**Background**

Small assembly firms still drive short M3 screws by hand, and the torque varies. They want a movable screwdriving station with a six-axis collaborative arm on a cabinet. An operator loads parts beside it without a fence.

**Goals**

- Drive three M3 × 6 pan head screws with cross recess (ISO 7045), 30 mm apart, into an aluminium angle 130 mm long with legs of 50 and 52 mm. Torque up to 1 N m, at most 8 s a screw.
- Bring each screw's tip within 0.5 mm of its hole.
- Carry 5 kg at the wrist, tool included, and reach 800 mm from the shoulder to the last wrist axis. The tool face is ISO 9409-1-50-4-M6, so that customers can fit their own tools.
- Hold the work against 95 N of driving thrust.
- If power fails, the stretched arm sinks no more than 20 mm.
- A failed joint can be exchanged on site within an hour.

**Constraints**

- Floor bay 1.25 × 1.25 m, with the station's own cables and the arm parked. Worktop no higher than 900 mm.
- At most 200 kg. Two people roll it into place; it then stands firmly in every arm position.
- 230 V single phase, 800 W continuous. Works air at 6 bar through an 8 mm hose.
- Dry indoor use at 10 to 35 °C.
- ISO 10218 and ISO/TS 15066 apply. The emergency stop has two channels and also takes power from the screwdriver.
- 150 stations a year. Parts and bought units cost at most 18,000 dollars a station.
- The maker is a machine builder with a general machine shop, sheet-metal work, welding, printing and assembly. Outside firms supply castings, forgings, extrusions, mouldings, stampings, springs, gears, circuit boards and coatings.

## Design

**What the bay and the reach leave for the table**

The pendant's cable hangs in a loop that stands about 105 mm out on the right and 100 mm behind. A 1,200 mm table would then need 1,305 mm, more than the bay. I take 1,000 × 1,000 mm, which makes about 1,110 mm each way. The arm stands at the middle, 255 mm behind the centre, with work and screws in front of it.

Links of 408 and 376 mm and a wrist offset of 102.5 mm reach 886.5 mm.

The station stands on feet 456 mm from its middle. If the whole 24 kg arm and 5 kg load sat at the flange, stretched to the rear, they would tip with 29 × 0.72 = 21 kg m. The other 140 kg or so resist with 64 kg m.

**Two joint sizes, three of each**

The flange can stand 0.92 m from the shoulder axis. The load asks 5 × 9.81 × 0.92 = 45 N m. The links beyond the shoulder add about 67 N m, from an estimated 12 kg at 0.57 m. The large joint gives 1.8 N m × 101 × 0.75 = 136 N m, rated 135. Its reducer allows 207 N m at peak.

One size for all six joints would be cheapest to stock. Large joints in the wrist would add about 10 kg at 0.83 m, or 81 N m, and overload the shoulder. Six sizes would split 900 housings a year into lots of 150. Two sizes give 450 of each, which serves the cost limit.

A 5 kg load centred 100 mm beyond the flange lies 219 mm from the first wrist axis. It takes 10.8 N m there, and the wrist's own weight about 2.6. The small joint is rated 14 N m, set by its reducer.

At 150 and 180°/s the motors turn at 2,525 and 3,030 rpm, below their 2,600 and 3,800. Crossed roller bearings in the bought reducers carry the tilting loads.

**Housings bored in one line**

Each housing is a barrel with a ribbed side port. Milling it from solid would turn most of the block into chips, and a die-casting tool is too dear for 450 a year. It is investment cast in A356. On the large one, the seats for reducer, stator and rear carrier step down from 110 to 85 and 82 mm, so one tool bores them from the front. Caps are moulded in PC-ABS. Output flanges are turned from 7075-T6.

**A coupling that opens from outside**

Bolts driven from inside would mean emptying a joint to exchange it. Instead, ten hexagon bolts stand out of each port. Their heads pass keyholes in the next flange, a 12° twist seats them, and a spanner tightens them through a groove. On the large size, head and washer take 5.5 mm of the 6.5 mm groove.

At about 6 kN a bolt and a friction of 0.15, the M5 ring holds 10 × 6 × 0.15 × 48 = 430 N m, against 207.

The upper arm is an 82 mm aluminium tube, bonded and pinned to its ends. At the collar groove it is 81 × 74 mm, and 207 N m gives 13 MPa.

**Brakes that catch and slip**

A sprung pin falls between the six arms of a star on the rotor. Friction brakes strong enough to hold would need more room and current. The star can turn 60° before it meets the pin, or 0.6° at the joint. Over shoulder, elbow and wrist that adds up to 16 mm at the hand.

A wave spring lets the star slip before the pin breaks. On the large joint, 490 N × 0.2 × two faces × 14 mm × 101 gives about 275 N m. The small one slips at 40 N m.

**Getting a short screw to its hole**

A blow hose would have to follow six joints, and a screw with a 5.6 mm head and 8.4 mm overall length can lean and jam in tight bends. The arm therefore fetches screws from a bought presenter. Suction of 0.5 bar on a 4.8 mm throat holds them with 0.9 N.

The driver rides on a slide with 20 mm of stroke. If the arm fed the bit itself, it would have to match 0.5 mm a turn at 1,000 rpm along a slanted line. An air cylinder simply follows the thread. At 3 bar it presses with 181 × 0.3 − 20 + 12 = 46 N.

On a finger under the screw's 7 mm² end that makes 6.5 N/mm², where ISO/TS 15066 allows about 3. The arm can do the same as it comes down, for it stops with the screw 8 mm over the work, less than a finger's thickness. Before release the tool must get a blunt sprung sleeve, and the arm must stop when anything pushes it in early. At the work, feed and driver may start only once the sleeve has closed the gap. Still to be worked out are its spring and face, its stroke over the screw, its room at the presenter and beside the work's leg, and a switch fit for a safety stop.

The arm that guides the nozzle stays at least 80 mm above the tip, clear of the work's leg, which rises 48 mm. The bit is guided close behind the screw's head. Even in the deepest recess the tip then stands only 0.2 mm off the axis.

The work lies on a nest slanted by 15°, located by two pins. A third pin keeps it from seating when turned round. The nest is an 8 mm plate on uprights 226 mm apart. It sees 8 MPa under 95 N at mid-span and bends about 0.1 mm.

**A cabinet without welding fixtures**

A welded steel frame would be stiff, but it needs a fixture, machined pads and paint. Sawn aluminium profile with gussets needs none of these at 150 a year, and its slots take panels, floor and arm. Two cross rails run under the arm's four M8 screws. Panels are 1.5 mm steel, cut and folded; only the louvres in the two side panels take a forming punch. Square cut edges could cut the operator, so the table, the fixture's plate and nest and the presenter's riser have a 0.5 mm chamfer all round. Sheets are deburred on both faces before they are folded, and the louvres' lips after punching. The drawings call for broken edges on all else that a hand reaches. Castor, plate, frame and table make 80 + 10 + 700 + 10 = 800 mm.

**Wires inside, hoses outside**

Two 48 V wires and a twisted CAN pair pass through every joint. Grommets grip them at both ends of each wire tube, so the twist stays between. A 5 A fuse on the elbow's board guards the thinner wires beyond.

The driver's cable and two hoses make an 11 mm bundle, and the small joint's wire tube has a 6 mm bore. They run outside, in three straps and two clamps.

The emergency stop drops a contactor that takes both mains poles from the driver. The arm is braked by its drives, and after 0.5 s its 48 V is cut.

**Order of assembly, and the way back**

Joints are built on the bench with their wires laid. The frame, floor, electrics and table come next, then the arm from base to wrist. Tool, presenter and pendant follow, and the rear hatch closes last. To exchange a joint, take off the caps and disconnect power and bus. Then, at both of its couplings, slide the cover away, take out the small radial screw, loosen the bolts and twist. A loose coupling drops all that lies beyond it, at worst the shoulder joint of an estimated 5 kg, the 12 kg of links and the tool. With the full 5 kg at the wrist that makes 22 kg. A stand must carry all of that first; it has to be added before release, and setting it up counts in the hour. On the lowest joint the upper coupling is loosened first, for the one at the base would let go of that joint too, 27 kg in all. Still to be worked out are where it stands and grips when a joint has failed in an awkward pose, and how it lets the coupling twist by 12° and come apart.

**Check against the brief**

- Torque: met, 1.2 N m rated against 1.
- Cycle: 6.3 s planned, without the sleeve's time; to be tested.
- Tip within 0.5 mm: to be tested. Lean takes 0.2 mm.
- Payload: met at the shoulder by estimated link masses, for a load centred up to 100 mm beyond the flange: about 116 N m of 135. Not shown at the first wrist joint, where 13.4 of 14 N m hang on a guessed weight. The wrist has little margin; its parts must be weighed and the sum redone, with the arm's acceleration, before release.
- Reach: met, 886.5 mm against 800. Tool face: met.
- Thrust of 95 N: met, at 8 MPa in the nest, whose 6061-T6 yields at about 276. The feed presses with 46 N while its regulator is locked at 3 bar; full 6 bar would give about 101 N.
- Sinking: not shown. 16 mm of catch play leaves 4 mm for the pin's delay and for the star's slip as it catches the arm. The slip is to be worked out; the pin's delay is to be tested. If they take more, the star needs more arms.
- Joint exchange in an hour: missed as long as no stand carries the arm; the time is to be tested with it.
- Bay: met, about 1.11 × 1.11 m. Worktop: met, 800 mm.
- Mass: 170 kg by estimate; to be weighed. Rolling by two people: to be tested. Standing firm: met by the tipping sum, 21 against 64 kg m.
- Power: to be tested. The ratings add up to 600 + 53 + 250 = 903 W, but the driver runs while the arm stands, when the control box should need much less than its 600 W. With the driver on for 1.0 of 6.3 s, the average is at most 600 + 53 + 41 = 694 W before losses. Should the measured input still pass 800 W, the control box's current limit must come down.
- Air supply: met, with an 8 mm inlet and a 10 bar regulator.
- Indoor temperature range: to be tested.
- Two-channel stop: met in the circuit. Contact pressure under ISO/TS 15066: missed at the screw's end. Other contact forces and the rest of ISO 10218: to be tested.
- Cost: not costed; the parts list has yet to be priced against the 18,000 dollars. Shared joints, the profile frame and bought reducers serve it.

Weak spots I accept:

- The outside bundle, the table and the tool limit the shoulder to −120 to 77° and the last joint to −110 to 111° from the parked position.
- At the worst tolerances the small brake slips at 31 N m, below the joint's 34 N m peak but above the 13.4 N m that it has to hold.

Three I don't accept: the model still lacks the sprung sleeve with its stop and start conditions, and the stand for exchanging joints. And the table's flexing under a fast arm is not yet measured. It eats into the tip's 0.5 mm, so it has to be worked out too; if it takes too much, the arm needs stiffer rails under it.

design.py (build123d, millimetres) builds the pieces and their assembly, and ends with product, the parts list, where each made piece names the folder of its shop programs. Its other words: bodies: what moves as one, the first standing still; joins: how the copies of a body hold; joints: a tree, each at 0 in the pose drawn; stops: copies that meet at the end of a range; couples: gears, screws, belts and cables; springs: their two ends; order: each copy with the way it comes from, and how far; show: about six seconds of the product at work; yearly: how many are made in a year; spec: the ratings, loads, sizes and flows of such a product; drives: what moves each axis; tools: tool points with their payload; harnesses: wires and cables with their ends, holds and runs, cut to length. Part 1 of 5:

FILE: design.py
"""Screwdriving station: a six-axis collaborative arm of 5 kg on a cabinet of aluminium profile."""

import math
from functools import cache
from typing import NamedTuple

from build123d import *


# ---- Arm: axes
SHOULDER_HEIGHT, UPPER_ARM, FOREARM = 122, 408, 376
ELBOW_OFFSET, FLANGE_OFFSET = 121.5, 94
ARM_AT = (0, 255)
POSE = {"J1": -39.5, "J2": 21.5, "J3": -132, "J4": -20.5, "J5": -90, "J6": 24.5}  # from the upright zero
TRAVEL, RATIO = 175, 101


class Module(NamedTuple):
    """A joint module. Its axis is z, from the rim of the part that it drives (0) back to its cap; its port looks along +x."""

    name: str
    radius: float  # barrel
    front: float  # where the housing begins
    rim: tuple  # the slanted rear rim: on the far side, on the port's side
    top: float  # top of the cap
    room: float  # bore behind the motor
    port_z: float
    port_x: float
    port_d: float
    pilot: float  # the output flange's diameter, and the port's recess
    plate: float  # depth of that recess
    groove: tuple  # spanner groove: root diameter, width
    bolt: tuple  # coupling: thread, length, circle, keyhole
    washer: tuple  # captive on that bolt: outside, thickness
    rib: float
    gear: tuple  # reducer: outside, output, input and bore diameters
    gear_z: tuple  # its output face, ring face and seat
    gear_screws: tuple  # thread, length, circle, count
    out_screws: tuple  # thread, length, circle, pairs
    stator: tuple  # outside, over the windings, bore, stack, end winding
    rotor: float  # bore of the magnet ring
    rotor_screws: tuple  # thread, length, circle, count
    bearing: tuple  # number, bore, outside, width
    clip: tuple  # circlip: groove diameter, thickness
    carrier_z: tuple  # seat and back of the rear carrier
    tube: tuple  # wire tube: outside, bore, flange
    tube_bearing: tuple  # carries its rear end in the rotor shaft: number, bore, outside, width
    spring: tuple  # the brake's nested wave spring: outside, bore, strip, turns
    preload: tuple  # its free and fitted height, and newtons
    shim: float  # outside of the hardened shims on both faces of the brake star
    brake_r: float  # the brake pin's distance from the axis
    brake: tuple  # pin, and width of the star's arms
    solenoid: tuple  # diameter, length, nose thread, nose length
    bracket_screws: tuple  # thread, length, and place from the pin
    reader_lift: float
    post: tuple  # cap posts: radius, length
    standoff_r: float
    board_r: float
    torque: tuple  # N m: rated, peak
    speed: float


LARGE = Module(
    "Large", radius=59, front=11, rim=(112, 136), top=156, room=111, port_z=74.5, port_x=66, port_d=114, pilot=109, plate=5,
    groove=(85, 6.5), bolt=(5, 14, 96, 10), washer=(9, 2), rib=3, gear=(110, 85, 42, 21), gear_z=(12, 23, 46), gear_screws=(4, 30, 102, 12),
    out_screws=(4, 20, 72, 6), stator=(85, 79, 63, 26, 5), rotor=51, rotor_screws=(3, 35, 35.5, 4), bearing=(6805, 25, 37, 7),
    clip=(23.9, 1.2), carrier_z=(90, 98), tube=(17, 12, 36), tube_bearing=(6702, 15, 21, 4), spring=(32.5, 25.5, 0.4, 5), preload=(5, 3, 490), shim=35,
    brake_r=28.5, brake=(5, 8), solenoid=(15, 15, 10, 6), bracket_screws=(4, 20, 8, 9.5), reader_lift=20, post=(49.5, 50), standoff_r=42, board_r=50,
    torque=(135, 207), speed=150)  # rated: the motor's 1.8 N m x 101 x 0.75
SMALL = Module(
    "Small", radius=38, front=10, rim=(77, 97), top=117, room=71, port_z=57, port_x=45.5, port_d=73, pilot=69, plate=4,
    groove=(51, 4.5), bolt=(3, 10, 59, 7), washer=(6, 0.6), rib=2, gear=(70, 50, 27, 12), gear_z=(11, 15.5, 34.5), gear_screws=(3, 25, 64, 8),
    out_screws=(3, 16, 41, 4), stator=(50, 45, 35, 14, 4), rotor=26, rotor_screws=(2, 20, 21.4, 4), bearing=(6802, 15, 24, 5),
    clip=(14.3, 1), carrier_z=(63, 69), tube=(10, 6, 28), tube_bearing=("MR128", 8, 12, 3.5), spring=(20.4, 15.4, 0.2, 4), preload=(3.5, 2, 115), shim=21,
    brake_r=19.5, brake=(4, 6), solenoid=(12, 11, 8, 5), bracket_screws=(2.5, 16, 7, 8.5), reader_lift=13, post=(29.5, 40), standoff_r=26.5, board_r=31.5,
    torque=(14, 34), speed=180)

# ---- Arm: what both modules share
BOLTS, TWIST, KEY_ANGLE = 10, 12, 8  # coupling bolts; the turn that seats them; where the radial screw stands
BOLT_ANGLES = [180 / BOLTS + k * 360 / BOLTS for k in range(BOLTS)]
PROUD, BEAD = 0.6, 2.5  # the raised front of a housing, and the bead along its rim
FIT, PILOT_FIT, LEAD_IN, SLIT = 0.04, 0.1, 0.5, 0.5
SCREW_PAIR = 20  # degrees between the two output screws of a pair
POST_ANGLES, STANDOFF_ANGLES = (60, 180, 300), (90, 210, 330)
BRAKE_ANGLE, PHASE_ANGLE, READER_ANGLE = 135, 270, 32
WINDOW = 14  # wire channel from the port to the board
STAR, STAR_ARMS, BRAKE_STROKE = 2, 6, 3
# A wave spring, squeezed by 2 and 1.5 mm, presses each brake star between two shims against its circlip. At a friction of 0.2 the star slips at
# 275 and 40 N m of the joint, and so spares the pin. The worst stack of tolerances, 0.35 mm, takes 18 and 23% of that away.
SPRING_SEAT, SHIM, WAVE_BITE, NEST_GAP = 1.5, 0.5, 0.3, 0.05
BEARING_CLAMP, CLAMP_NIP, CLAMP_SCREW = 1.5, 0.05, 2.5  # the rear bearing stands proud of its seat by the nip
# Each ball bearing is of clearance C3, and only the ring that turns with the rotor is pressed (k5, M6): that takes 5 um from 13 to 28, 11 to 25 or 8 to 23.
# The other ring slides (H6, g5). The clamped rear bearing locates the rotor; the front one and the wire tube's float.
BEARING_PRESS, BEARING_SLIP = 0.006, 0.01
CARRIER_PILOT, CARRIER_FIT, WINDING_GAP = 3, 0.025, 1  # the pilot's length and mean play, H7/h6, which cocks a rotor by 1.5 minutes of arc at worst
BOARD_LIFT, PCB, BOARD_HOLE, GROMMET_RIM, GROMMET_SET_IN = 10, 1.6, 8, 1.5, 3
ENCODER_RING, RING_LIP, ENCODER_GAP, RING_SCREW = 5, 1, 1, (2, 4)
PHASE_AMPS = {"Large": 12, "Small": 4.4}
BRIDGE = {"Large": (28.4, 7.5, 5.2), "Small": (15.2, 5, 3.8)}  # the motor's terminal: radius, pitch; from its pins to the two rows of transistors
HEAT_BRIDGE, HEAT_SCREWS, LEAD_TUNNEL = (19.5, 33.5, 41.5, 36, 4), [(37.5, -14), (37.5, 14)], (10, 14)  # radii of nose, leg and back; width, nose
GAP_PAD, PAD_GAP, TRANSISTOR = (6, 21, 3), 2.6, 1
CAP_BOSS, CAP_DRAFT, CAP_LIP = 8, 1, 2
GASKET, GASKET_GAP = 2, 1.4  # the posts stop a cap with its foam squeezed by 30%
POST_STUD = {"Large": (20, 6.5), "Small": (16, 5)}  # length, and depth in the housing

# ---- Arm: links
BASE_D, BASE_FLANGE, BASE_CIRCLE, BASE_SEAT, BASE_BORE, SOCKET_Z = 172, 15, 150, 8, 80, 29
BASE_HEIGHT, BASE_DOWELS, DOWEL = SHOULDER_HEIGHT - LARGE.port_z, [(-BASE_CIRCLE / 2, 0), (BASE_CIRCLE / 2, 0)], (6, 16)
UPPER_TUBE, FORE_TUBE = (82, 74), (64, 58)  # outside, bore
BOND, TUBE_PIN = 0.15, (4, 8)  # the tubes are pinned to their spigots and bonded with epoxy, under 3 MPa at peak torque
END_SHOULDER, COLLAR = 5, 29
BARB, BARB_RAMP, BARB_PLAY, BARB_Z = 0.4, 25, 0.2, (17, 20)  # snaps a collar into its groove on the upper tube
ELBOW_DROP, ELBOW_REACH, ELBOW_NECK, SEAM = ELBOW_OFFSET - LARGE.port_z, 80, 8, 4
WRIST_COLLAR = 22
WRIST_BORE, WRIST_RECESS = 35, (40, 8)  # the recess takes the forearm's grommet
TOOL_LENGTH, TOOL_RING, TOOL_ROOM, TOOL_FLOOR = FLANGE_OFFSET - SMALL.port_z, 11, 50, 25
TOOL_FACE, DOWEL_HOLE = (63, 50, 31.5), 6.01  # ISO 9409-1-50-4-M6: spigot, bolt circle, recess; 6 H7
DOWEL_PRESS = 5.98
TOOL_SOCKET_Z, TOOL_BOARD_R, TOOL_BOARD_SCREWS, TOOL_BOARD_LIFT = -17.5, 22, [(17, 0), (-17, 0)], 4

TOOL_BOARD_SOCKETS = {"J1": (0, -19), "J2": (-11.5, 0), "J3": (0, 7)}
TOOL_PINS = ("+24V", "GND", "DO0", "DO1", "DI0", "DI1", "AI0", "AI1")

# ---- Screwdriving tool: x from J6 to the driver, z up from the flange's face
DRIVER_X, DRIVER_NECK, FEED = 118, 24, 20
TOOL_HALF, TOOL_SCREW_Y = 32, 20
BACK_X, BACK_Z = (42, 52), (-70, 56)
ADAPTER, TOOL_PLATE, GUIDE_ARM = 10, 6, 10
PIN, PIN_PRESS, PIN_SLIP, PIN_Y, PIN_DEPTH = (3, 10), 2.98, 3.01, 15, 5  # pins line the bit up with the nozzle within 0.2
RAIL_WIDTH, CARRIAGE_WIDTH = 12, 27
RAIL_Z, RAIL_HOLES, CARRIAGE_Z, CARRIAGE, CARRIAGE_HOLES, CARRIAGE_TAP = (-11, 56), (-3, 22, 47), 32, 45.4, (20, 20), 3.5  # MGN12H
SPACER_X, SLIDE_X, GUARD_Z = (65, 84), (84, 92), (18, 123)
GUARD_FRONT, GUARD, GUARD_BEND, GUARD_SCREWS = 150, 2, 4, (38, 103)
CYLINDER_X, CYLINDER_Z, LUG_Z, ROD_THREAD = 74.5, 60, -17, 15  # slim round cylinder of 16 bore, type CJ2: nose M10 x 1, rod M5
DRIVER_CIRCLE, EJECTOR_X, EJECTOR_SCREWS = 33, 140, (10, 26)
# The nozzle is for pan head screws ISO 7045 M3 x 6. It travels with the bit, and gives way against its spring when it meets the work. The dome seals on the
# throat's edge while the bit stands 1.4 deep in the recess. In the deepest recess, 1.8, the screw leans 3 degrees and its tip stands 0.2 off the axis, whatever its head's size.
NOZZLE_TIP, NOZZLE_PORT, NOZZLE_D, NOZZLE_LENGTH = -160, -100, 8, 22
NOZZLE_GIVE, NOZZLE_THREAD, BIT_INSIDE, BIT_NECK = 5, (6, 0.5, 7), 1.6, (3, 38)
HEAD_SEAT, NOZZLE_THROAT, BIT_GUIDE, NOZZLE_BORE = (5.7, 2.4), (4.8, 4.5), (3.05, 11), 3.8  # bore, and depth from the tip
AIR_WAYS, BIT_SEAL = (1.2, 1.75, 12.5), (8, 4, 2)  # four holes past the bit's guide: size, radius, depth from the tip
SUCTION_HEAD, SUCTION_NECK, SUCTION_HOLE = (12.4, 3.5), (7.2, -105, -78), 2.5  # the neck lies under the port over the whole feed
NOZZLE_GUIDE, NOZZLE_SPRING = (18, -130), (12, 0.8, 5, 20, 14)  # the spring: outside, wire, coils, free and fitted length, 3.6 to 6.5 N
DRIVER_NOSE, CAGE = (14, -17, -28), (17, -21, 1.5)  # M14 x 1, from and to; the cage's outside, top and lip
DRESS, STRAP = 11, (6, 1.2)
SADDLE, SADDLE_SCREWS, LINER = (38, 12, 1.5), [(-14, 0), (14, 0)], (16, 10.4, 15)  # the liner squeezes the dress by 0.6
DRESS_POST, POST_SCREWS, POST_EYE, POST_SLANT = (14, -17.5, -9.5, 104), (109, 118), (76, 178), 60  # width, its two faces, foot
WRIST_SHEET, WRIST_RIM, WRIST_BEND, WRIST_SPACER = 2, 5, 10, (6, 3.2, 5)  # the bracket on the last cap
WRIST_LEG, WRIST_EYE, WRIST_SLANT = (18, 43.5), 90, 65  # its leg's width and face; the clamp's height, and how steeply the dress rises through it

# ---- Cabinet
WIDTH, HEIGHT, TABLE, CASTOR, CASTOR_PLATE = 1000, 800, 10, 80, 10
EDGE = 0.5  # chamfer round the table and the plates on it, where hands reach
POST, RAIL, SLOT, LIP, CORE = 80, 40, 8.2, 4, 6.8  # profile series 40, slot 8
FRAME_Z = (CASTOR + CASTOR_PLATE, HEIGHT - TABLE)
SPAN, CROSS = WIDTH - 2 * POST, WIDTH - 2 * RAIL
OPENING, MIDDLE = FRAME_Z[1] - FRAME_Z[0] - 2 * RAIL, sum(FRAME_Z) / 2
POST_CORES = [(POST - RAIL / 2, RAIL / 2), (RAIL / 2, POST - RAIL / 2)]
CASTOR_AT, CASTOR_FOOT, CASTOR_STEM, GUSSET_HOLE, GUSSET_LEG = 62, 26, 18, 22, 5
BASE_PITCH = BASE_CIRCLE * math.sin(math.radians(45))
FLOOR, FLOOR_SHEET, FLOOR_RAILS, FLOOR_SCREW_X = 900, 2, (-250, 250), 380
SHEET, BEND, RELIEF, PANEL_PLAY = 1.5, 1.5, 2, 1
PANEL, PANEL_SET_IN, PANEL_SCREW_X = (SPAN - PANEL_PLAY, OPENING - PANEL_PLAY, 30, 46), 2, 300  # width, height, flanges, their distance from the corners
DOOR, DOOR_GAP = (370, 514, 15, 4), 2
HINGE_X, HINGE_Y, HINGE, HINGE_HOLES, HINGE_LEAF = DOOR[0] + DOOR_GAP, (137, -148), 50, 30, 6
LATCH_AT, LATCH, LATCH_CUT, LATCH_PIVOT = (52, -13), (26, 86), (22, 78), -18
MULLION, MULLION_BEND, DOOR_STOP = 70, 2, (2, 1.2, 9)  # the stop: crown, wall, height
MULLION_FLANGES = [(OPENING - 14, 18), (DOOR[1] - 12, RAIL - PANEL_SET_IN - SHEET - DOOR_STOP[0])]  # length and height, in two steps
HOOK_AT = (-457, 765)
FAN_AT, FAN, FAN_HOLES, FAN_FLANGE = (350, 230), 80, 71.5, 4
LOUVRE, LOUVRES, LOUVRE_TOP, LOUVRE_PITCH = (80, 14, 6), 12, 160, 39
RECESS, RECESS_AT = (276, 270, 90, 4), (135, -68)
BREAKER_AT, BREAKER_CUT, BREAKER_HOLES = (-262, 190), 66, 86
REGULATOR_AT, AIR_AT = (20, 0), (108, 75)  # on the recess's back wall
SEPARATOR, AIR_OUTLET = 49, (88, 12, 48)  # the second bowl, and the mouth of the outlet's elbow
AIR_PORT, G_QUARTER = (27, 48), (13.16, 1.337)  # the regulator's ports: from its middle, from the wall; G1/4
PENDANT_GLAND_AT, INLET_AT, INLET = (-380, -30), (-380, -200), (27.3, 19.8)  # on the rear panel
# The rear panel has a hatch whose cover comes off from outside. Terminals, valves and the table's cable entries lie within 200 mm of it, and all sockets face it at 350.
HATCH, HATCH_LAP, CLINCH = (660, 500), 22, 5.4
HATCH_SCREWS = [(i * (HATCH[0] + HATCH_LAP) / 2, j * (HATCH[1] + HATCH_LAP) / 2) for i in (-1, 0, 1) for j in (-1, 0, 1) if i or j]
# Units on the floor: middle and size. Each is screwed down from above, and passes the hatch or a door as it stands
UNITS = {"Control box": ((-205, -25), (265, 350, 380)), "Driver controller": ((110, 60), (120, 180, 110)), "Power supply": ((270, 70), (100, 160, 40)),
         "Terminal rail": ((260, 350), (130, 45, 45)), "Safety contactor": ((160, 350), (45, 80, 90)), "Valve manifold": ((50, 360), (70, 70, 55)), "Feed regulator": ((-60, 380), (40, 40, 45))}
UNIT_FOOT, UNIT_SCREW = (22, 2), 13  # a unit's two feet: reach and thickness; from its wall to their screws
# Earth points, one for each lug: bolts through the floor, or studs welded inside the painted sheets
FLOOR_EARTHS = {"inlet": (420, 400), "terminals": (375, 405), "right": (405, -330), "left": (-405, -330), "front": (-200, -405)}
SHEET_EARTHS = {"Door surround": {"front": (-200, -283), "left": (-396, 40), "right": (396, 40)}, "Right panel": {"right": (-330, -240)},
                "Rear panel": {"rear": (-375, -130), "hatch": (375, -130)}, "Hatch cover": {"hatch": (200, -130)},
                "Left panel": {"left": (330, -240)}, "Left door": {"left": (-310, -90)}, "Right door": {"right": (310, -90)}}
EARTH_STUD, STUD_FLANGE, FLANGE_NUT, LUG = (5, 16), 1, 5, 1

# ---- On the table
FIXTURE_AT, FIXTURE, FIXTURE_PAD, FIXTURE_SCREWS = (-210, -245), (170, 290, 10), (160, 280, 12), (136, 200)
UPRIGHT, UPRIGHT_PITCH, UPRIGHT_SCREWS, SLANT = (78, 16, 52), 226, 44, 15
NEST, WORK, WORK_PINS, WORK_HOLES = (76, 242, 8), (50, 130, 52, 4), [(8, -55), (8, 55)], [(12, -30), (12, 0), (12, 30)]
BLOCKING_PIN = (31, 0)  # work that is turned round lies on it, and does not seat
FEEDER_AT, FEEDER, FEEDER_STEP, RISER, RISER_SCREWS = (272, 21), (124, 182, 137), (68, 71), (134, 192, 20), 120
START_AT, START = (-428, 330), (68, 110, 34, 62)
PENDANT_AT, PENDANT, PENDANT_SPLIT, PENDANT_WALL, PENDANT_DRAFT = (308, -376), (335, 228, 52), 36, 3, 1.5
BUMPER, BUMPER_PROUD, BUMPER_FOOT, SCREEN, SCREEN_X = 48, 8, 6, (246, 164), -8
PENDANT_SCREWS = [(x, y) for x in (-120, -40, 40, 120) for y in (-98, 98)] + [(x, y) for x in (-151.5, 151.5) for y in (-30, 30)]
STOP_AT, POWER_AT, PENDANT_GLAND, ENABLE_AT = (144, 88), (-150, 90), (-88, 19), (90, 16)
# Split glands M32 x 1.5 close the table's holes, none of which lies over a terminal: place, and the bore and places of the holes in each one's seal
ENTRIES = {"Arm": ((60, 420), 7.6, [0]), "Tool": ((-85, 355), 10.4, [0]), "Start": ((-370, 430), 3.7, [0]), "Feeder": ((0, 430), 3.5, [-4, 4])}
ENTRY, ENTRY_HOLE, ENTRY_HEAD, ENTRY_SEAL = 32, 32.5, (36, 10), 22

# ---- Screws: pitch; head diameter, head height and key of each standard
PITCH = {2: 0.4, 2.5: 0.45, 3: 0.5, 4: 0.7, 5: 0.8, 6: 1, 8: 1.25, 10: 1.5, 12: 1.75, 16: 1.5}
CLEAR = {2: 2.4, 2.5: 2.9, 3: 3.4, 4: 4.5, 5: 5.5, 6: 6.6, 8: 9}
HEADS = {
    "ISO4762": {2: (3.8, 2, 1.5), 2.5: (4.5, 2.5, 2), 3: (5.5, 3, 2.5), 4: (7, 4, 3), 5: (8.5, 5, 4), 6: (10, 6, 5), 8: (13, 8, 6)},
    "ISO7380": {2.5: (4.7, 1.4, 1.5), 3: (5.7, 1.65, 2), 4: (7.6, 2.2, 2.5), 6: (10.5, 3.3, 4)},
    "ISO10642": {3: (6.72, 1.86, 2), 4: (8.96, 2.48, 2.5), 5: (11.2, 3.1, 3), 6: (13.44, 3.72, 4), 8: (17.92, 4.96, 5)},
    "ISO4017": {3: (5.5, 2, 0), 5: (8, 3.5, 0)},
    "ISO4026": {2: (2, 0, 0.9), 3: (3, 0, 1.5)},
    "TAPPING": {2.9: (5.6, 2.4, 2)},
}
SCREW_KINDS = {"Cap screw": "ISO4762", "Button screw": "ISO7380", "Sunk screw": "ISO10642", "Hexagon bolt": "ISO4017", "Set screw": "ISO4026", "Tapping screw": "TAPPING"}

CUT, KEEP = Mode.SUBTRACT, Mode.INTERSECT


# ---- Features. Each works on the part being built, at its present locations.
def disc(d, z0, z1, mode=Mode.ADD):
    with Locations((0, 0, (z0 + z1) / 2)):
        Cylinder(d / 2, abs(z1 - z0), mode=mode)


def block(x0, x1, y0, y1, z0, z1, mode=Mode.ADD):
    with Locations(((x0 + x1) / 2, (y0 + y1) / 2, (z0 + z1) / 2)):
        Box(abs(x1 - x0), abs(y1 - y0), abs(z1 - z0), mode=mode)


def slab(w, h, r, z0, z1, at=(0, 0), mode=Mode.ADD):
    with BuildSketch(Plane.XY.offset(z0)) as outline:
        with Locations(at):
            RectangleRounded(w, h, r)
    extrude(outline.sketch, z1 - z0, mode=mode)


def break_rims(plate):
    """Chamfers both rims of a plate that has no holes yet."""
    for k in (0, -1):
        chamfer(plate.edges().group_by(Axis.Z)[k], EDGE)


def hexagon(flats, z0, z1, mode=Mode.ADD):
    with BuildSketch(Plane.XY.offset(z0)) as outline:
        RegularPolygon(flats / 2, 6, major_radius=False)
    extrude(outline.sketch, z1 - z0, mode=mode)


def turned(profile, mode=Mode.ADD):
    """Revolves (radius, z) corners about z."""
    with BuildSketch(Plane.XZ) as section:
        Polygon(*profile, align=None)
    revolve(section.sketch, Axis.Z, mode=mode)


def broken(corners):
    """A profile in which each corner with a third number is chamfered by that much."""
    profile = []
    for k, (r, z, *size) in enumerate(corners):
        if not size:
            profile.append((r, z))
            continue
        for other in (corners[k - 1], corners[(k + 1) % len(corners)]):
            share = size[0] / math.dist((r, z), other[:2])
            profile.append((r + (other[0] - r) * share, z + (other[1] - z) * share))
    return profile


def ring_profile(outside, bore, z0, z1):
    return [(bore / 2, z0), (outside / 2, z0), (outside / 2, z1), (bore / 2, z1)]


def tapped(d, depth, pitch=None):
    """A blind thread down from z = 0, with its core hole three pitches deeper."""
    pitch = pitch or PITCH[d]
    disc(d, -depth, 0, CUT)
    disc(d - pitch, -depth - 3 * pitch, 0, CUT)


def countersunk(d, depth):
    head = HEADS["ISO10642"][d][0]
    disc(CLEAR[d], -depth, 0, CUT)
    Cone(0, head / 2, head / 2, align=(Align.CENTER, Align.CENTER, Align.MAX), mode=CUT)


def counterbored(d, seat, depth):
    disc(CLEAR[d], -depth, 0, CUT)
    disc({3: 6, 4: 8, 5: 10, 6: 11}[d], -seat, 0, CUT)


def polar(r, angle, z=None):
    flat = (r * math.cos(math.radians(angle)), r * math.sin(math.radians(angle)))
    return flat if z is None else (*flat, z)


def around(r, angles, z=0, down=False):
    """Places on a circle, with x outward; down turns them over."""
    return [Rot(0, 0, a) * Pos(r, 0, z) * Rot(180 * down, 0, 0) for a in angles]


def spaced(count, first=0):
    return [first + k * 360 / count for k in range(count)]


def corners(w, h, at=(0, 0)):
    return [(at[0] + i * w / 2, at[1] + j * h / 2) for i in (-1, 1) for j in (-1, 1)]


def facing(origin, normal):
    return Plane(origin, z_dir=normal).location


# ---- Standard parts
@cache
def make_screw(standard, d, length):
    head, height, key = HEADS[standard][d]
    tip = [(0, -length), (0.38 * d, -length), (d / 2, 0.12 * d - length)]
    with BuildPart() as screw:
        if standard == "ISO4017":
            turned([*tip, (d / 2, 0), (0, 0)])
            hexagon(head, 0, height)
        elif standard == "ISO4026":
            turned([*tip, (d / 2, 0), (0, 0)])
            hexagon(key, -2, 0, CUT)
        elif standard == "ISO10642":
            turned([*tip, (d / 2, -height), (head / 2, 0), (0, 0)])
            hexagon(key, -0.6 * height, 0, CUT)
        else:
            crown = [(head / 2, 0.9 * height), (0.46 * head, height)] if standard == "ISO4762" else [(head / 2, 0.15 * height), (0.4 * head, 0.6 * height), (0.24 * head, height)]
            turned([*tip, (d / 2, 0), (head / 2, 0), *crown, (0, height)])
            hexagon(key, 0.45 * height, height, CUT)
    return screw.part


def make_nut(d, flats, height):
    with BuildPart() as nut:
        hexagon(flats, 0, height)
        Hole(d / 2)
    return nut.part


def make_lock_nut():
    with BuildPart() as nut:
        hexagon(7, 0, 3.2)
        disc(6.2, 3.2, 5)
        Hole(2)
    return nut.part


def make_ring(outside, bore, height):
    with BuildPart() as ring:
        turned(ring_profile(outside, bore, 0, height))
    return ring.part


def make_standoff(length, stud):
    """Hexagon post M3, female above, and below male or female."""
    with BuildPart() as post:
        hexagon(5.5, 0, length)
        if stud:
            disc(3, -6, 0)
        else:
            disc(3, 0, 6, CUT)
        disc(3, length - 6, length, CUT)
    return post.part


def make_spring_pin(d, length):
    with BuildPart() as pin:
        turned(ring_profile(d, 0.6 * d, 0, length))
        block(0, d, -0.2, 0.2, 0, length, CUT)
    return pin.part


def make_washer_bolt(m):
    """A coupling's bolt with its captive washer, which lies on z = 0."""
    with BuildPart() as bolt:
        disc(m.washer[0], 0, m.washer[1])
        with Locations((0, 0, m.washer[1])):
            add(make_screw("ISO4017", *m.bolt[:2]))
    return bolt.part


def make_earth_stud():
    r, length = EARTH_STUD[0] / 2, EARTH_STUD[1]
    with BuildPart() as stud:
        turned(broken([(0, 0), (3.25, 0), (3.25, STUD_FLANGE), (r, STUD_FLANGE), (r, length, LEAD_IN), (0, length)]))
    return stud.part


def make_serrated_nut():  # the teeth under its flange are left off
    with BuildPart() as nut:
        hexagon(8, 0, FLANGE_NUT)
        disc(11.8, 0, 1)
        Hole(EARTH_STUD[0] / 2)
    return nut.part


def make_clinch_nut():
    """M4. Its shank is pressed into a sheet whose face is z = 0."""
    with BuildPart() as nut:
        turned(broken([(2, -1.4), (CLINCH / 2, -1.4), (CLINCH / 2, 0), (4, 0), (4, 2, 0.3), (2, 2)]))
    return nut.part


def make_dowel(d, length):
    with BuildPart() as dowel:
        disc(d, 0, length)
        chamfer(dowel.edges().filter_by(GeomType.CIRCLE), min(0.5, d / 10))
    return dowel.part


def make_gland(cable, reach):
    """Cable gland M16 x 1.5 with its thread toward -z; a long one carries a bend guard."""
    with BuildPart() as gland:
        hexagon(20, 0, 4)
        turned([(0, -9), (8, -9), (8, 4), (9.5, 4), (9.5, 18), (7.5, 21), (cable / 2 + 1.5, reach), (0, reach)])
        Hole(cable / 2)
    return gland.part


# ---- Joint module: places along its axis
def stack_z(m):
    return m.gear_z[2] + 4 + m.stator[4]


def stack_end(m):
    """The stator goes in from the reducer's side, as far as this shoulder."""
    return stack_z(m) + m.stator[3]


def throat(m):
    """The bore round the rear windings, which pilots the carrier."""
    return m.stator[1] + 3


def input_z(m):
    return m.gear_z[2] + 6


def rotor_end(m):
    """The face that the rotor screws bear on."""
    return input_z(m) + m.rotor_screws[1] - 2 * m.rotor_screws[0]


def front_bearing_z(m):
    return m.gear_z[0] + 2.5


def generator_z(m):
    """Where the wave generator's journal ends and its cam begins."""
    return front_bearing_z(m) + m.bearing[3] + 1.5


def bearing_z(m):
    return m.carrier_z[1] - BEARING_CLAMP - m.bearing[3]


def spring_z(m):
    return bearing_z(m) + m.bearing[3] + SPRING_SEAT


def star_z(m):
    return spring_z(m) + m.preload[1] + SHIM


def clip_z(m):
    return star_z(m) + STAR + SHIM


def bracket_height(m):
    return star_z(m) + STAR + 1 + m.solenoid[3] - m.carrier_z[1]


def reader_z(m):
    return m.carrier_z[1] + m.reader_lift


def shaft_end(m):
    """The lip of the motor's encoder ring lies here."""
    return reader_z(m) - ENCODER_GAP - RING_LIP


def tube_end(m):
    """The lip of the output's encoder ring lies here."""
    return reader_z(m) + PCB + ENCODER_GAP + ENCODER_RING - RING_LIP


def bolt_depth(m):
    return round(m.bolt[1] - m.washer[1] - m.plate) + m.bolt[0] / 2


def board_z(m):
    return reader_z(m) + PCB + BOARD_LIFT


def out_angles(m):
    return [a + side * SCREW_PAIR / 2 for a in spaced(m.out_screws[3]) for side in (-1, 1)]


def gear_angles(m):
    return spaced(m.gear_screws[3])


def tube_screws(m, z):
    return around(m.tube[2] / 2 - 4.5, spaced(4, 45), z, down=True)


def port(m):
    """The coupling on the side of a housing: z out of its rim, x toward the cap."""
    return Plane((m.port_x, 0, m.port_z), x_dir=(0, 0, 1), z_dir=(1, 0, 0)).location


def rim_plane(m, lift=0):
    return Plane((0, 0, sum(m.rim) / 2 + lift), x_dir=(2 * m.radius, 0, m.rim[1] - m.rim[0]), z_dir=(m.rim[0] - m.rim[1], 0, 2 * m.radius))


def key_place(m, r):
    """Where the radial screw that clocks a coupling stands."""
    return Rot(0, 0, KEY_ANGLE) * Pos(r, 0, -m.plate / 2) * Rot(0, 90, 0)


def socket_profile(m):
    """The recess of a coupling, from its rim in to its floor."""
    return [(m.pilot / 2, 0, LEAD_IN), (m.pilot / 2, -m.plate)]


def key_notch(m):
    with Locations(Rot(0, 0, KEY_ANGLE)):
        block(m.pilot / 2 - 1, m.port_d / 2 + 1, -1.05, 1.05, -m.plate, 0, CUT)


# ---- Joint module: made pieces
@cache
def housing_skin(m, stock=0):
    """The outside of a housing: barrel, side port, a raised front that ends in an arch, and the bead along the rim."""
    r, front = m.radius, m.front - stock
    with BuildPart() as raised:
        disc(2 * (r + PROUD), front, m.port_z)
        with BuildSketch(Plane.XZ):
            with BuildLine():
                crease = Spline((-r - 1, m.front + 3), (-0.55 * r, m.front + 0.27 * r), (0.1 * r, m.front + 0.5 * r), (0.65 * r, m.front + 0.36 * r), (r + 1, m.front + 3))
                Polyline(crease @ 1, (r + 1, 0), (-r - 1, 0), crease @ 0)
            make_face()
        extrude(amount=r + 1, both=True, mode=KEEP)
    with BuildPart() as bead:
        disc(2 * (r + PROUD), m.port_z, m.top)
        split(bisect_by=rim_plane(m, -BEAD), keep=Keep.TOP)
    with BuildPart() as skin:
        with Locations(Rot(0, 0, 180)):
            disc(2 * r, front, m.top)
        with Locations(port(m)):
            disc(m.port_d, -m.port_x, stock)
        fillet(skin.edges().filter_by(GeomType.BSPLINE), 2)
        add(raised.part)
        add(bead.part)
        split(bisect_by=rim_plane(m), keep=Keep.BOTTOM)
    return skin.part


def housing_seats(m):
    """Reducer seat, stator seat and throat step down from the front, so that one tool bores them in line."""
    gear, stator = m.gear[0] / 2, (m.stator[0] + 0.05) / 2
    return [(gear + LEAD_IN, m.front), (gear, m.front + LEAD_IN), (gear, m.gear_z[2]), (stator + LEAD_IN, m.gear_z[2]), (stator, m.gear_z[2] + LEAD_IN), (stator, stack_end(m)),
            (throat(m) / 2, stack_end(m)), (throat(m) / 2, m.carrier_z[0] - 0.3), (throat(m) / 2 + 0.3, m.carrier_z[0])]


def housing_bore(m, stock=0):
    """The seats and the rear room, with machining stock if asked for."""
    gear, stator, neck = (size / 2 - stock for size in (m.gear[0], m.stator[0], throat(m)))
    seat, shoulder, carrier = m.gear_z[2] - stock, stack_end(m) - stock, m.carrier_z[0] + stock
    seats = [(gear, 0), (gear, seat), (stator, seat), (stator, shoulder), (neck, shoulder), (neck, carrier)] if stock else [(gear + LEAD_IN, 0), *housing_seats(m)]
    return [(0, 0), *seats, (m.room / 2, carrier), (m.room / 2, m.top), (0, m.top)]


@cache
def port_pockets(m):
    """What is cored out between the rings and ribs of the port, with the wire channel."""
    rim, circle = m.pilot / 2 - 1, m.bolt[2] / 2
    hub, middle = round(0.28 * rim), round(0.66 * rim)
    sleeve = m.stator[0] / 2 + 3
    with BuildPart() as pockets:
        with BuildSketch(Plane(port(m))) as cells:
            Circle(rim)
            Circle(middle + m.rib, mode=CUT)
            Circle(middle)
            with PolarLocations(rim / 2 + hub, BOLTS, BOLT_ANGLES[0]):
                Rectangle(rim, m.rib, mode=CUT)
            with PolarLocations(circle, BOLTS, BOLT_ANGLES[0]):
                Rectangle(2 * (circle - middle), 2 * m.bolt[0] + 1, mode=CUT)
            Circle(hub + m.rib, mode=CUT)
            with Locations((middle / 2, 0)):
                Rectangle(middle, WINDOW + 2 * m.rib, mode=CUT)
            fillet(cells.vertices(), 0.8)
            Circle(hub)
        extrude(amount=0.55 * m.radius - m.port_x)
        turned([(0, 0), (m.gear[0] / 2 + 2.5, 0), (m.gear[0] / 2 + 2.5, m.gear_z[2] + 9), (sleeve, m.gear_z[2] + 17), (sleeve, m.carrier_z[0] - 3),
                (m.room / 2 + 2, m.carrier_z[0] - 3), (m.room / 2 + 2, m.top), (0, m.top)], CUT)
        block(sleeve + 0.5, m.port_x, -WINDOW / 2, WINDOW / 2, m.port_z, m.port_z + middle - 1)
    return pockets.part


@cache
def rear_pockets(m):
    """What is cored out round the stator, on each side of the far post."""
    with BuildPart() as pockets:
        with BuildSketch(Plane.XY.offset(m.gear_z[2] + 13)) as cells:
            Circle(m.room / 2 - 0.5)
            Circle(m.stator[0] / 2 + 3, mode=CUT)
            Polygon((0, 0), polar(3 * m.radius, -72), (3 * m.radius, 0), polar(3 * m.radius, 72), align=None, mode=CUT)
            Rectangle(3 * m.radius, 9, mode=CUT)
            fillet(cells.vertices(), 2)
        extrude(amount=m.carrier_z[0] - m.gear_z[2])
    return pockets.part


@cache
def make_housing(m):
    with BuildPart() as housing:
        add(housing_skin(m))
        turned(housing_bore(m), CUT)
        with Locations(port(m)):
            disc(m.pilot, -m.plate, 0, CUT)
            Cone(m.pilot / 2, m.pilot / 2 + LEAD_IN, LEAD_IN, align=(Align.CENTER, Align.CENTER, Align.MAX), mode=CUT)
            key_notch(m)
            with Locations(*around(m.bolt[2] / 2, BOLT_ANGLES, -m.plate)):
                tapped(m.bolt[0], bolt_depth(m))
        with Locations(*around(m.gear_screws[2] / 2, gear_angles(m), m.gear_z[2], down=True)):
            tapped(m.gear_screws[0], m.gear_screws[0] + 4.5)
        with Locations(*around(m.post[0], POST_ANGLES, m.carrier_z[0])):
            tapped(3, 7.5)
        add([port_pockets(m), rear_pockets(m)], mode=CUT, clean=False)
    return housing.part


def cap_radius(m, z):
    return m.radius - 0.3 - (z - m.rim[0]) * math.tan(math.radians(CAP_DRAFT))


@cache
def cap_dome(m, inset):
    """A cap's outside, or its room if set in by the wall: a drafted drum with a broad rounded bevel."""
    low, top, bevel = m.rim[0] - 10, m.top - inset, 0.13 * m.radius - 0.6 * inset
    with BuildPart() as dome:
        with BuildSketch(Plane.XZ) as section:
            edge = cap_radius(m, top - bevel) - inset
            Polygon((0, low), (cap_radius(m, low) - inset, low), (edge, top - bevel), (edge - bevel, top), (0, top), align=None)
            fillet([v for v in section.vertices() if v.X > 1 and v.Y > low + 1], 5 - inset)
        revolve(axis=Axis.Z)
    return dome.part


@cache
def cap_bosses(m):
    with BuildPart() as bosses:
        with BuildSketch(Plane.XY.offset(m.top - CAP_BOSS)):
            with Locations(*around(m.post[0] + 4, POST_ANGLES)):
                SlotCenterToCenter(8, 10)
        extrude(amount=CAP_BOSS, taper=-2)
        add(cap_dome(m, 1.5), mode=KEEP)
    return bosses.part


@cache
def make_cap(m):
    with BuildPart() as bead:
        disc(2 * (m.radius + PROUD), m.rim[0] - 5, m.top)
        split(bisect_by=rim_plane(m, GASKET_GAP + BEAD), keep=Keep.BOTTOM)
    with BuildPart() as lip:
        disc(m.room - 0.3, m.rim[0] - 5, m.top)
        split(bisect_by=rim_plane(m, -CAP_LIP), keep=Keep.TOP)
        split(bisect_by=rim_plane(m, GASKET_GAP + 1), keep=Keep.BOTTOM)
    with BuildPart() as cap:
        add(cap_dome(m, 0))
        add(bead.part)
        split(bisect_by=rim_plane(m, GASKET_GAP), keep=Keep.TOP)
        add(lip.part)
        add(cap_dome(m, cap_wall(m)), mode=CUT)
        add(cap_bosses(m))
        with Locations(*around(m.post[0], POST_ANGLES, m.top - CAP_BOSS / 2)):
            Cone(3.1, 3.3, CAP_BOSS, align=(Align.CENTER, Align.CENTER, Align.MIN), mode=CUT)
            Cone(CLEAR[3] / 2, CLEAR[3] / 2 + 0.1, CAP_BOSS / 2, align=(Align.CENTER, Align.CENTER, Align.MAX), mode=CUT)
    return cap.part


def make_cap_gasket(m):
    stretch = math.hypot(1, (m.rim[1] - m.rim[0]) / (2 * m.radius))
    with BuildPart() as gasket:
        with BuildSketch():
            Ellipse((m.radius + PROUD) * stretch, m.radius + PROUD)
            Ellipse(m.room / 2 * stretch, m.room / 2, mode=CUT)
        extrude(amount=GASKET)
    return gasket.part


def cap_wall(m):
    """Thick enough to carry the lip that pilots the cap in the housing."""
    return m.radius - m.room / 2 + 0.9


def flange_profile(m):
    r, root, hub, spigot = (m.pilot - PILOT_FIT) / 2, m.groove[0] / 2, m.gear[1] / 2, (m.gear[2] - FIT) / 2
    bore, recess, face = m.tube[0] / 2, m.tube[2] / 2 + 0.1, m.gear_z[0]
    return broken([(recess, -m.plate), (r, -m.plate, LEAD_IN), (r, 0), (root, 0), (root, m.groove[1]), (r, m.groove[1]), (r, m.front - 1), (hub, m.front - 1),
                   (hub, face), (spigot, face), (spigot, face + 2, LEAD_IN), (bore, face + 2), (bore, 3 - m.plate, LEAD_IN), (recess, 3 - m.plate)])


def keyholes(m):
    """Ten keyholes through a coupling plate, and the thread of the radial screw in its edge."""
    r = m.bolt[2] / 2
    with BuildSketch(Plane.XY.offset(-m.plate)) as slots:
        for a in BOLT_ANGLES:
            with BuildLine(mode=Mode.PRIVATE):
                track = CenterArc((0, 0), r, a, TWIST)
            SlotArc(track, CLEAR[m.bolt[0]])
            with Locations(polar(r, a + TWIST)):
                Circle(m.bolt[3] / 2)
    extrude(slots.sketch, m.plate, mode=CUT)
    with Locations(key_place(m, m.pilot / 2)):
        tapped(2, 5)


@cache
def make_output_flange(m):
    with BuildPart() as flange:
        turned(flange_profile(m))
        keyholes(m)
        with Locations(*around(m.out_screws[2] / 2, out_angles(m), -m.plate, down=True)):
            counterbored(m.out_screws[0], m.plate, 20)
        with Locations(*tube_screws(m, 3 - m.plate)):
            tapped(3, 6.5)
    return flange.part


def cover_ring_profile(m):
    bore, outside = m.pilot / 2, m.port_d / 2 + 1.5
    return broken([(bore, 0), (outside, 0), (outside, 4), (outside - 1.2, 4), (outside - 1.2, m.front - 0.4), (bore, m.front - 0.4, LEAD_IN)])


def make_cover_ring(m):
    """Slit, so that it springs open over the housing and lets a spanner reach the coupling's bolts. The band holds it shut."""
    with BuildPart() as ring:
        turned(cover_ring_profile(m))
        block(0, m.port_d, -SLIT / 2, SLIT / 2, 0, m.front, CUT)
    return ring.part


def band_size(m):
    """Outside, bore and width of the rubber band, which is stretched onto the cover ring."""
    return m.port_d + 3.4, m.port_d - 0.8, m.front - 4.2


def make_band(m):
    return make_ring(*band_size(m))


def wire_tube_profile(m):
    outside, bore, flange, journal = (m.tube[0] - FIT) / 2, m.tube[1] / 2, m.tube[2] / 2, (m.tube_bearing[1] - BEARING_SLIP) / 2
    step, end = shaft_end(m) - m.tube_bearing[3] - 0.5, tube_end(m)
    return broken([(bore, -m.plate, 1), (flange, -m.plate), (flange, 3 - m.plate, LEAD_IN), (outside, 3 - m.plate), (outside, step), (journal, step), (journal, end, 0.2), (bore, end, 0.3)])


def make_wire_tube(m):
    with BuildPart() as tube:
        turned(wire_tube_profile(m))
        with Locations(*tube_screws(m, -m.plate)):
            countersunk(3, 3)
    return tube.part


def rotor_shaft_profile(m):
    socket, seat, journal, bore, pocket = m.gear[2] / 2, (m.rotor - FIT) / 2, (m.bearing[1] + BEARING_PRESS) / 2, m.tube[0] / 2 + 0.5, (m.tube_bearing[2] - BEARING_PRESS) / 2
    start, end, groove = input_z(m) - 2, shaft_end(m), (clip_z(m) - 0.1, clip_z(m) + m.clip[1])
    return broken([(socket, start, LEAD_IN), (seat + 2.5, start), (seat + 2.5, stack_z(m)), (seat, stack_z(m)), (seat, rotor_end(m), LEAD_IN), (journal + 1.2, rotor_end(m)),
                   (journal + 1.2, bearing_z(m)), (journal, bearing_z(m)), (journal, groove[0]), (m.clip[0] / 2, groove[0]),
                   (m.clip[0] / 2, groove[1]), (journal, groove[1]), (journal, end, LEAD_IN), (pocket, end, 0.3), (pocket, end - m.tube_bearing[3]),
                   (bore, end - m.tube_bearing[3]), (bore, input_z(m)), (socket, input_z(m))])


def make_rotor_shaft(m):
    with BuildPart() as shaft:
        turned(rotor_shaft_profile(m))
        with Locations(*around(m.rotor_screws[2] / 2, spaced(m.rotor_screws[3], 45))):
            disc(CLEAR[m.rotor_screws[0]], input_z(m), rotor_end(m), CUT)
    return shaft.part


def clamp_radius(m):
    return m.bearing[2] / 2 + 5.7


def clamp_screws(m, z=0):
    return around(clamp_radius(m) - 3, STANDOFF_ANGLES, z)


def carrier_profile(m):
    """The rear bearing's outer ring lies on a lip, and the clamp ring in the recess behind it. Where the windings come near, the pilot is a skirt round them."""
    (seat, back), outer = m.carrier_z, (m.bearing[2] + BEARING_SLIP) / 2
    pilot, rim, recess, floor = (throat(m) - CARRIER_FIT) / 2, m.room / 2 - 1, clamp_radius(m) + 0.2, back - BEARING_CLAMP - CLAMP_NIP
    nose, face, inside = seat - CARRIER_PILOT, stack_end(m) + m.stator[4] + WINDING_GAP, (m.stator[1] + WINDING_GAP) / 2
    skirt = [(inside, face), (inside, nose)] if face > nose else []
    return broken([(outer - 1.2, face), *skirt, (pilot, nose, 0.3), (pilot, seat), (rim, seat, LEAD_IN), (rim, back, LEAD_IN),
                   (recess, back), (recess, floor), (outer, floor, 0.3), (outer, bearing_z(m)), (outer - 1.2, bearing_z(m))])


def bracket_place(m):
    return Rot(0, 0, BRAKE_ANGLE) * Pos(m.brake_r, 0, m.carrier_z[1])


def bracket_screws(m):
    return [(m.bracket_screws[2], side * m.bracket_screws[3]) for side in (-1, 1)]


HEAT_PLACE = Rot(0, 0, PHASE_ANGLE) * Pos(0, 0, LARGE.carrier_z[1])
HEAT_HEIGHT = board_z(LARGE) - TRANSISTOR - PAD_GAP - LARGE.carrier_z[1]


def make_carrier(m):
    with BuildPart() as carrier:
        turned(carrier_profile(m))
        with BuildSketch():
            with Locations((m.stator[0] / 2 + 17, 0)):
                RectangleRounded(30, WINDOW + 2, 3)  # power and bus
            with Locations(*around(m.stator[2] / 2 + 15, [PHASE_ANGLE])):
                RectangleRounded(30, 10, 3)  # motor leads
        extrude(amount=m.top, mode=CUT)
        with Locations(*around(m.post[0], POST_ANGLES)):
            disc(CLEAR[3], 0, m.top, CUT)
        with Locations(*around(m.standoff_r, STANDOFF_ANGLES)):
            disc(3, 0, m.top, CUT)
        with Locations(*clamp_screws(m)):
            disc(CLAMP_SCREW, 0, m.top, CUT)
        with Locations(bracket_place(m)), Locations(*bracket_screws(m)):
            disc(m.bracket_screws[0], -12, 0, CUT)
        if m is LARGE:
            with Locations(HEAT_PLACE), Locations(*HEAT_SCREWS):
                disc(3, -12, 0, CUT)
    return carrier.part


def make_bearing_clamp(m):
    with BuildPart() as clamp:
        turned(ring_profile(2 * clamp_radius(m), m.bearing[2] - 2.4, 0, BEARING_CLAMP))
        with Locations(*clamp_screws(m)):
            Hole(CLEAR[CLAMP_SCREW] / 2)
    return clamp.part


def spring_seat_profile(m):
    bore, nose, outside = (m.bearing[1] - 0.02) / 2, m.bearing[1] / 2 + 1.2, m.spring[0] / 2
    return broken([(bore, 0, 0.3), (nose, 0), (nose, 0.4), (outside, 0.4), (outside, SPRING_SEAT), (bore, SPRING_SEAT)])


def make_spring_seat(m):
    """Brings the wave spring's force onto the bearing's inner ring alone."""
    with BuildPart() as seat:
        turned(spring_seat_profile(m))
    return seat.part


def make_brake_star(m):
    pin, arm = m.brake
    with BuildPart() as star:
        with BuildSketch() as outline:
            Circle(m.brake_r - pin / 2 - 1)
            with PolarLocations(m.brake_r + pin / 2, STAR_ARMS, BRAKE_ANGLE + 180 / STAR_ARMS):
                Rectangle(2 * pin, arm, align=(Align.MAX, Align.CENTER))
            fillet(outline.vertices(), 1)
        extrude(amount=STAR)
        Hole(m.bearing[1] / 2 + 0.15)
    return star.part


def bracket_step(m):
    """From the pin to the foot of its bracket."""
    return m.brake[0] / 2 + 1.5


def make_brake_bracket(m):
    """Carries the solenoid over the star; the pin's axis is z."""
    (screw, _, x, y), nose, height = m.bracket_screws, m.solenoid[0] / 2, bracket_height(m)
    back, half = x + screw + 1, y + screw + 1
    with BuildPart() as bracket:
        with BuildSketch() as outline:
            Polygon((-nose, -nose), (bracket_step(m), -half), (back, -half), (back, half), (bracket_step(m), half), (-nose, nose), align=None)
            fillet(outline.vertices(), 2)
        extrude(amount=height)
        block(-nose, bracket_step(m), -half, half, 0, height - m.solenoid[3], CUT)
        Hole(m.solenoid[2] / 2)
        with Locations(*bracket_screws(m)):
            Hole(CLEAR[screw] / 2)
    return bracket.part


def make_heat_bridge():
    """Takes the 4 W of a large joint's transistors to the carrier, at 15 K. The motor's leads pass under it."""
    nose, leg, back, width, thick = HEAT_BRIDGE
    with BuildPart() as bridge:
        with BuildSketch(Plane.XZ) as outline:
            Polygon((leg, 0), (back, 0), (back, HEAT_HEIGHT), (nose, HEAT_HEIGHT), (nose, HEAT_HEIGHT - thick), (leg, HEAT_HEIGHT - thick), align=None)
            fillet(outline.vertices().sort_by_distance((leg, HEAT_HEIGHT - thick))[0], 6)
        extrude(amount=width / 2, both=True)
        block(leg, back, -LEAD_TUNNEL[0] / 2, LEAD_TUNNEL[0] / 2, 0, LEAD_TUNNEL[1], CUT)
        with Locations((0, 0, HEAT_HEIGHT)), Locations(*HEAT_SCREWS):
            counterbored(3, thick, HEAT_HEIGHT)
    return bridge.part


def make_gap_pad():
    with BuildPart() as pad:
        slab(*GAP_PAD[:2], 0.5, 0, GAP_PAD[2])
    return pad.part


def board_notches(m):
    """Radius, angle and size of the round notches in a drive board's edge: for the posts, and for the leads that come up from below."""
    return [*((m.post[0], a, 4) for a in POST_ANGLES), (m.board_r - GROMMET_SET_IN, 0, BOARD_HOLE / 2), (m.board_r + 1, PHASE_ANGLE, 5), (m.board_r + 1, BRAKE_ANGLE, 3.5), (m.board_r + 1, READER_ANGLE, 3.5)]

def board_sockets(m):
    """Power and bus toward the port (J1, J3) and toward the wire tube (J2, J4); brake, encoders and motor; on a large board, fused power for the wrist (J8)."""
    r, hole = m.board_r, m.tube[0] / 2
    return {"J1": (r / 2 - 4.5, -4), "J2": (-2 * hole - 10, 0), "J3": (r - 12, 6), "J4": (-5, hole + 7), "J5": polar(r - 9, BRAKE_ANGLE), "J6": polar(r - 8, READER_ANGLE + 10),
            "J7": polar(BRIDGE[m.name][0], PHASE_ANGLE), "J8": (-2 * hole - 10, 9)}


def make_drive_board(m):
    with BuildPart() as board:
        with BuildSketch():
            Circle(m.board_r)
            Circle(BOARD_HOLE / 2, mode=CUT)
            for r, angle, size in board_notches(m):
                with Locations(polar(r, angle)):
                    Circle(size, mode=CUT)
            with Locations(*around(m.standoff_r, STANDOFF_ANGLES)):
                Circle(1.6, mode=CUT)
        extrude(amount=PCB)
    return board.part


# ---- Joint module: bought units, the reducer in the module's coordinates and the rest each in its own
def make_reducer_ring(m):
    """The crossed roller bearing's outer ring with the flexspline's brim."""
    with BuildPart() as ring:
        turned(broken([(m.gear[1] / 2 + 0.05, m.gear_z[1]), (m.gear[0] / 2 - 0.01, m.gear_z[1]), (m.gear[0] / 2 - 0.01, m.gear_z[2], LEAD_IN), (m.gear[2] / 2 + 0.05, m.gear_z[2]),
                       (m.gear[2] / 2 + 0.05, m.gear_z[2] - 2.5), (m.gear[1] / 2 + 0.05, m.gear_z[2] - 2.5)]))
        with Locations(*around(m.gear_screws[2] / 2, gear_angles(m))):
            disc(CLEAR[m.gear_screws[0]], 0, m.top, CUT)
    return ring.part


def make_reducer_output(m):
    """The circular spline with the bearing's inner ring, and the seat of the input's front bearing."""
    with BuildPart() as output:
        turned(ring_profile(m.gear[1], m.bearing[2] + BEARING_SLIP, m.gear_z[0], m.gear_z[2] - 2.55))
        disc(m.gear[2], 0, m.gear_z[0] + 2.5, CUT)
        chamfer(output.faces().sort_by(Axis.Z)[0].edges(), LEAD_IN)
        disc(m.gear[2] + 6.1, generator_z(m) - 0.05, m.top, CUT)
        with Locations(*around(m.out_screws[2] / 2, out_angles(m), m.gear_z[0])):
            disc(m.out_screws[0], 0, 10, CUT)
    return output.part


def make_wave_generator(m):
    journal, start, shoulder = (m.bearing[1] + BEARING_PRESS) / 2, front_bearing_z(m), front_bearing_z(m) + m.bearing[3]
    with BuildPart() as generator:
        turned(broken([(m.gear[3] / 2, start), (journal, start, 0.3), (journal, shoulder), (journal + 1.2, shoulder), (journal + 1.2, generator_z(m)),
                       (m.gear[2] / 2 + 3, generator_z(m)), (m.gear[2] / 2 + 3, m.gear_z[2] - 2.55),
                       (m.gear[2] / 2 - 0.01, m.gear_z[2] - 2.55), (m.gear[2] / 2 - 0.01, input_z(m), LEAD_IN), (m.gear[3] / 2, input_z(m))]))
        with Locations(*around(m.rotor_screws[2] / 2, spaced(m.rotor_screws[3], 45), input_z(m))):
            disc(m.rotor_screws[0], -8, 0, CUT)
    return generator.part


def make_stator(m):
    outside, windings, bore, stack, head = m.stator
    with BuildPart() as stator:
        turned(broken([(r, z, 1) for r, z in ring_profile(windings, bore + 1, -head, stack + head)]))
        turned(ring_profile(outside, bore, 0, stack))
    return stator.part


def make_rotor(m):
    return make_ring(m.stator[2] - 1.2, m.rotor, m.stator[3])


def make_race(bearing, outer):
    _, bore, outside, width = bearing
    between = bore + 0.32 * (outside - bore)
    return make_ring(outside, between + 0.1, width) if outer else make_ring(between, bore, width)


def make_circlip(m):
    with BuildPart() as clip:
        with BuildSketch():
            Circle(m.clip[0] / 2 + 2.4)
            with Locations((0, m.clip[0] / 2 + 1.5)):
                RectangleRounded(8, 4.5, 1.5)
                Rectangle(1.2, 6, mode=CUT)
                with GridLocations(4.6, 0, 2, 1):
                    Circle(0.8, mode=CUT)
            Circle(m.clip[0] / 2, mode=CUT)
        extrude(amount=m.clip[1])
    return clip.part


def make_wave_spring(m):
    """Nested turns of flat wire in three waves, drawn a little into their seats. Each turn climbs onto the last in a trough."""
    (outside, bore, strip, turns), room = m.spring, m.preload[1]
    pitch = strip + NEST_GAP
    wave = room + WAVE_BITE + NEST_GAP - pitch * turns
    with BuildPart() as turn:
        for angle in range(0, 361, 10):
            rise = wave * math.sin(math.radians(1.5 * angle)) ** 2 + pitch * max(0, angle - 330) / 30
            with BuildSketch(Plane.XZ.rotated((0, 0, angle))):
                with Locations((bore / 2, rise - WAVE_BITE / 2)):
                    Rectangle((outside - bore) / 2, strip, align=Align.MIN)
        loft()
    with BuildPart() as spring:
        with Locations(*[(0, 0, k * pitch) for k in range(turns)]):
            add(turn.part)
    return spring.part


def make_shim(m):
    return make_ring(m.shim, m.bearing[1] + 0.1, SHIM)


def ring_screw(shaft):
    """The set screw of an encoder ring, from the end of the shaft that it bears on."""
    return facing((-shaft / 2 - RING_SCREW[1], 0, (RING_LIP - ENCODER_RING) / 2), (-1, 0, 0))


def make_encoder_ring(m, shaft, mouth):
    """A magnet ring on a hub. Its lip stops on the shaft's end, z = 0, and so sets the gap to the reader."""
    outside, bore, low = m.bearing[1] / 2 + 5, (shaft + 0.02) / 2, RING_LIP - ENCODER_RING
    with BuildPart() as ring:
        turned(broken([(bore, low, 0.3), (outside, low), (outside, RING_LIP), (mouth / 2, RING_LIP, LEAD_IN), (mouth / 2, 0), (bore, 0)]))
        with Locations(ring_screw(shaft)):
            disc(RING_SCREW[0], -RING_SCREW[1] - 1, outside, CUT)
    return ring.part


def make_motor_encoder_ring(m):
    return make_encoder_ring(m, m.bearing[1], m.tube_bearing[2] - 1.2)


def make_output_encoder_ring(m):
    return make_encoder_ring(m, m.tube_bearing[1], m.tube[1] + 0.6)


def make_encoder_reader(m):
    """Lies between the two rings and reads both."""
    with BuildPart() as reader:
        with BuildSketch():
            Circle(m.brake_r - m.solenoid[0] / 2 - 0.7)
            with Locations(*around(m.standoff_r / 2, STANDOFF_ANGLES)):
                SlotCenterToCenter(m.standoff_r, 8)
            with Locations(*around(m.brake_r - 6, [READER_ANGLE])):
                RectangleRounded(14, 10, 1)
            Circle(m.tube_bearing[1] / 2 + 1, mode=CUT)
            with Locations(*around(m.standoff_r, STANDOFF_ANGLES)):
                Circle(1.6, mode=CUT)
        extrude(amount=PCB)
        with Locations(*around(m.brake_r - 2, [READER_ANGLE], PCB)):
            block(-2, 2, -4, 4, 0, 3)
    return reader.part


def make_cap_post(m):
    return make_standoff(m.post[1], stud=False)


def make_brake_solenoid(m):
    (outside, length, thread, nose), guide = m.solenoid, m.brake[0] / 2 + 0.05
    with BuildPart() as solenoid:
        turned([(guide, -nose), (thread / 2, -nose), (thread / 2, 0), (outside / 2, 0), (outside / 2, length), (0, length),
                (0, 10), (guide + 1, 10), (guide + 1, 5 - BRAKE_STROKE), (guide, 5 - BRAKE_STROKE)])
    return solenoid.part


def make_brake_pin(m):
    """The solenoid's plunger, drawn in: the brake is released."""
    r, tip = m.brake[0] / 2, -m.solenoid[3] - 0.3
    with BuildPart() as pin:
        turned(broken([(0, tip), (r, tip, 0.3), (r, 5), (r + 1, 5), (r + 1, 10), (0, 10)]))
    return pin.part


# The wires of power and bus are gripped at both ends of each wire tube, so that a joint's twist stays between the grommets, and at the board's edge.
# Each grommet is slit along one side: it is folded round the wires once they are laid, and its seat presses the slit shut.
GRIP = {"Large": 3.7, "Small": 2.5}  # bores, for the bundles of 4.0 up to J3 and of 2.7 beyond it


def make_tube_grommet(mouth, grip):
    """Pressed into the mouth of a tube, z = 0."""
    bore, plug = grip / 2, (mouth + 0.1) / 2
    with BuildPart() as grommet:
        turned(broken([(bore, -2.5), (bore + 1.2, -2.5), (plug + 2, -1), (plug + 2, 0), (plug, 0), (plug, 5, LEAD_IN), (plug - 1.2, 5), (bore, 2.5)]))
    return grommet.part


def make_board_grommet(grip):
    bore, groove, low, high = grip / 2, BOARD_HOLE / 2, -GROMMET_RIM, PCB + GROMMET_RIM
    with BuildPart() as grommet:
        turned(broken([(bore, low, LEAD_IN), (groove + 0.7, low, 1), (groove + 0.7, 0), (groove, 0), (groove, PCB), (groove + 1, PCB), (groove + 1, high, 1), (bore, high, LEAD_IN)]))
    return grommet.part


# ---- Links
def base_profile():
    foot = -BASE_HEIGHT
    return broken([(BASE_BORE / 2, foot), (BASE_D / 2, foot, LEAD_IN), (BASE_D / 2, foot + BASE_FLANGE, 2), (LARGE.port_d / 2, foot + BASE_FLANGE, 1.5),
                   (LARGE.port_d / 2, 0), *socket_profile(LARGE), (BASE_BORE / 2, -LARGE.plate)])


BASE_SOCKET = Pos(1.5 - LARGE.port_d / 2, 0, SOCKET_Z - BASE_HEIGHT) * Rot(0, -90, 0)


def make_base():
    with BuildPart() as base:
        turned(base_profile())
        key_notch(LARGE)
        with Locations(*around(LARGE.bolt[2] / 2, BOLT_ANGLES, -LARGE.plate)):
            tapped(5, bolt_depth(LARGE))
        with BuildSketch(Plane.XY.offset(-BASE_HEIGHT)):  # a hole and a slot for the table's dowels
            with Locations(BASE_DOWELS[0]):
                Circle(DOWEL_HOLE / 2)
            with Locations(BASE_DOWELS[1]):
                SlotCenterToCenter(2, DOWEL_HOLE + 0.01)
        extrude(amount=DOWEL[1] / 2 + 1, mode=CUT)
        with Locations(*around(BASE_CIRCLE / 2, spaced(4, 45), -BASE_HEIGHT)):
            disc(CLEAR[8], 0, BASE_FLANGE, CUT)
            disc(15, BASE_SEAT, BASE_FLANGE, CUT)
        with Locations(BASE_SOCKET):
            disc(24, 0, 5, CUT)
            disc(16, -20, 0, CUT)
    return base.part


def make_base_socket():
    with BuildPart() as socket:
        turned(broken([(0, -14), (8, -14, 1), (8, 0), (11.5, 0), (11.5, 25, 1), (8.5, 25), (8.5, 14), (0, 14)]))
    return socket.part


def make_arm_plug():
    with BuildPart() as plug:
        turned(broken([(0, -9), (8.5, -9), (8.5, 0), (13, 0, 1), (13, 18, 1), (11, 18), (11, 40), (8.5, 46), (8.5, 58, 1), (0, 58)]))
    return plug.part


def lap(tube):
    """The bonded length: ten walls."""
    return 5 * (tube[0] - tube[1])


def spigot_profile(tube, start):
    """From a tube's shoulder over the spigot to its bore."""
    r = (tube[1] - BOND) / 2
    return [(tube[0] / 2, start), (r, start), (r, start + lap(tube), 1), (tube[1] / 2 - 5, start + lap(tube))]


def pin_place(tube, start):
    """On the tube's outside, in the middle of a lap that begins at start."""
    return Pos(tube[0] / 2, 0, start + lap(tube) / 2) * Rot(0, 90, 0)


def tube_pins(tube, length):
    return [pin_place(tube, 0), pin_place(tube, length - lap(tube))]


def pin_holes(*places):
    with Locations(*places):
        disc(TUBE_PIN[0], -12, 0, CUT)
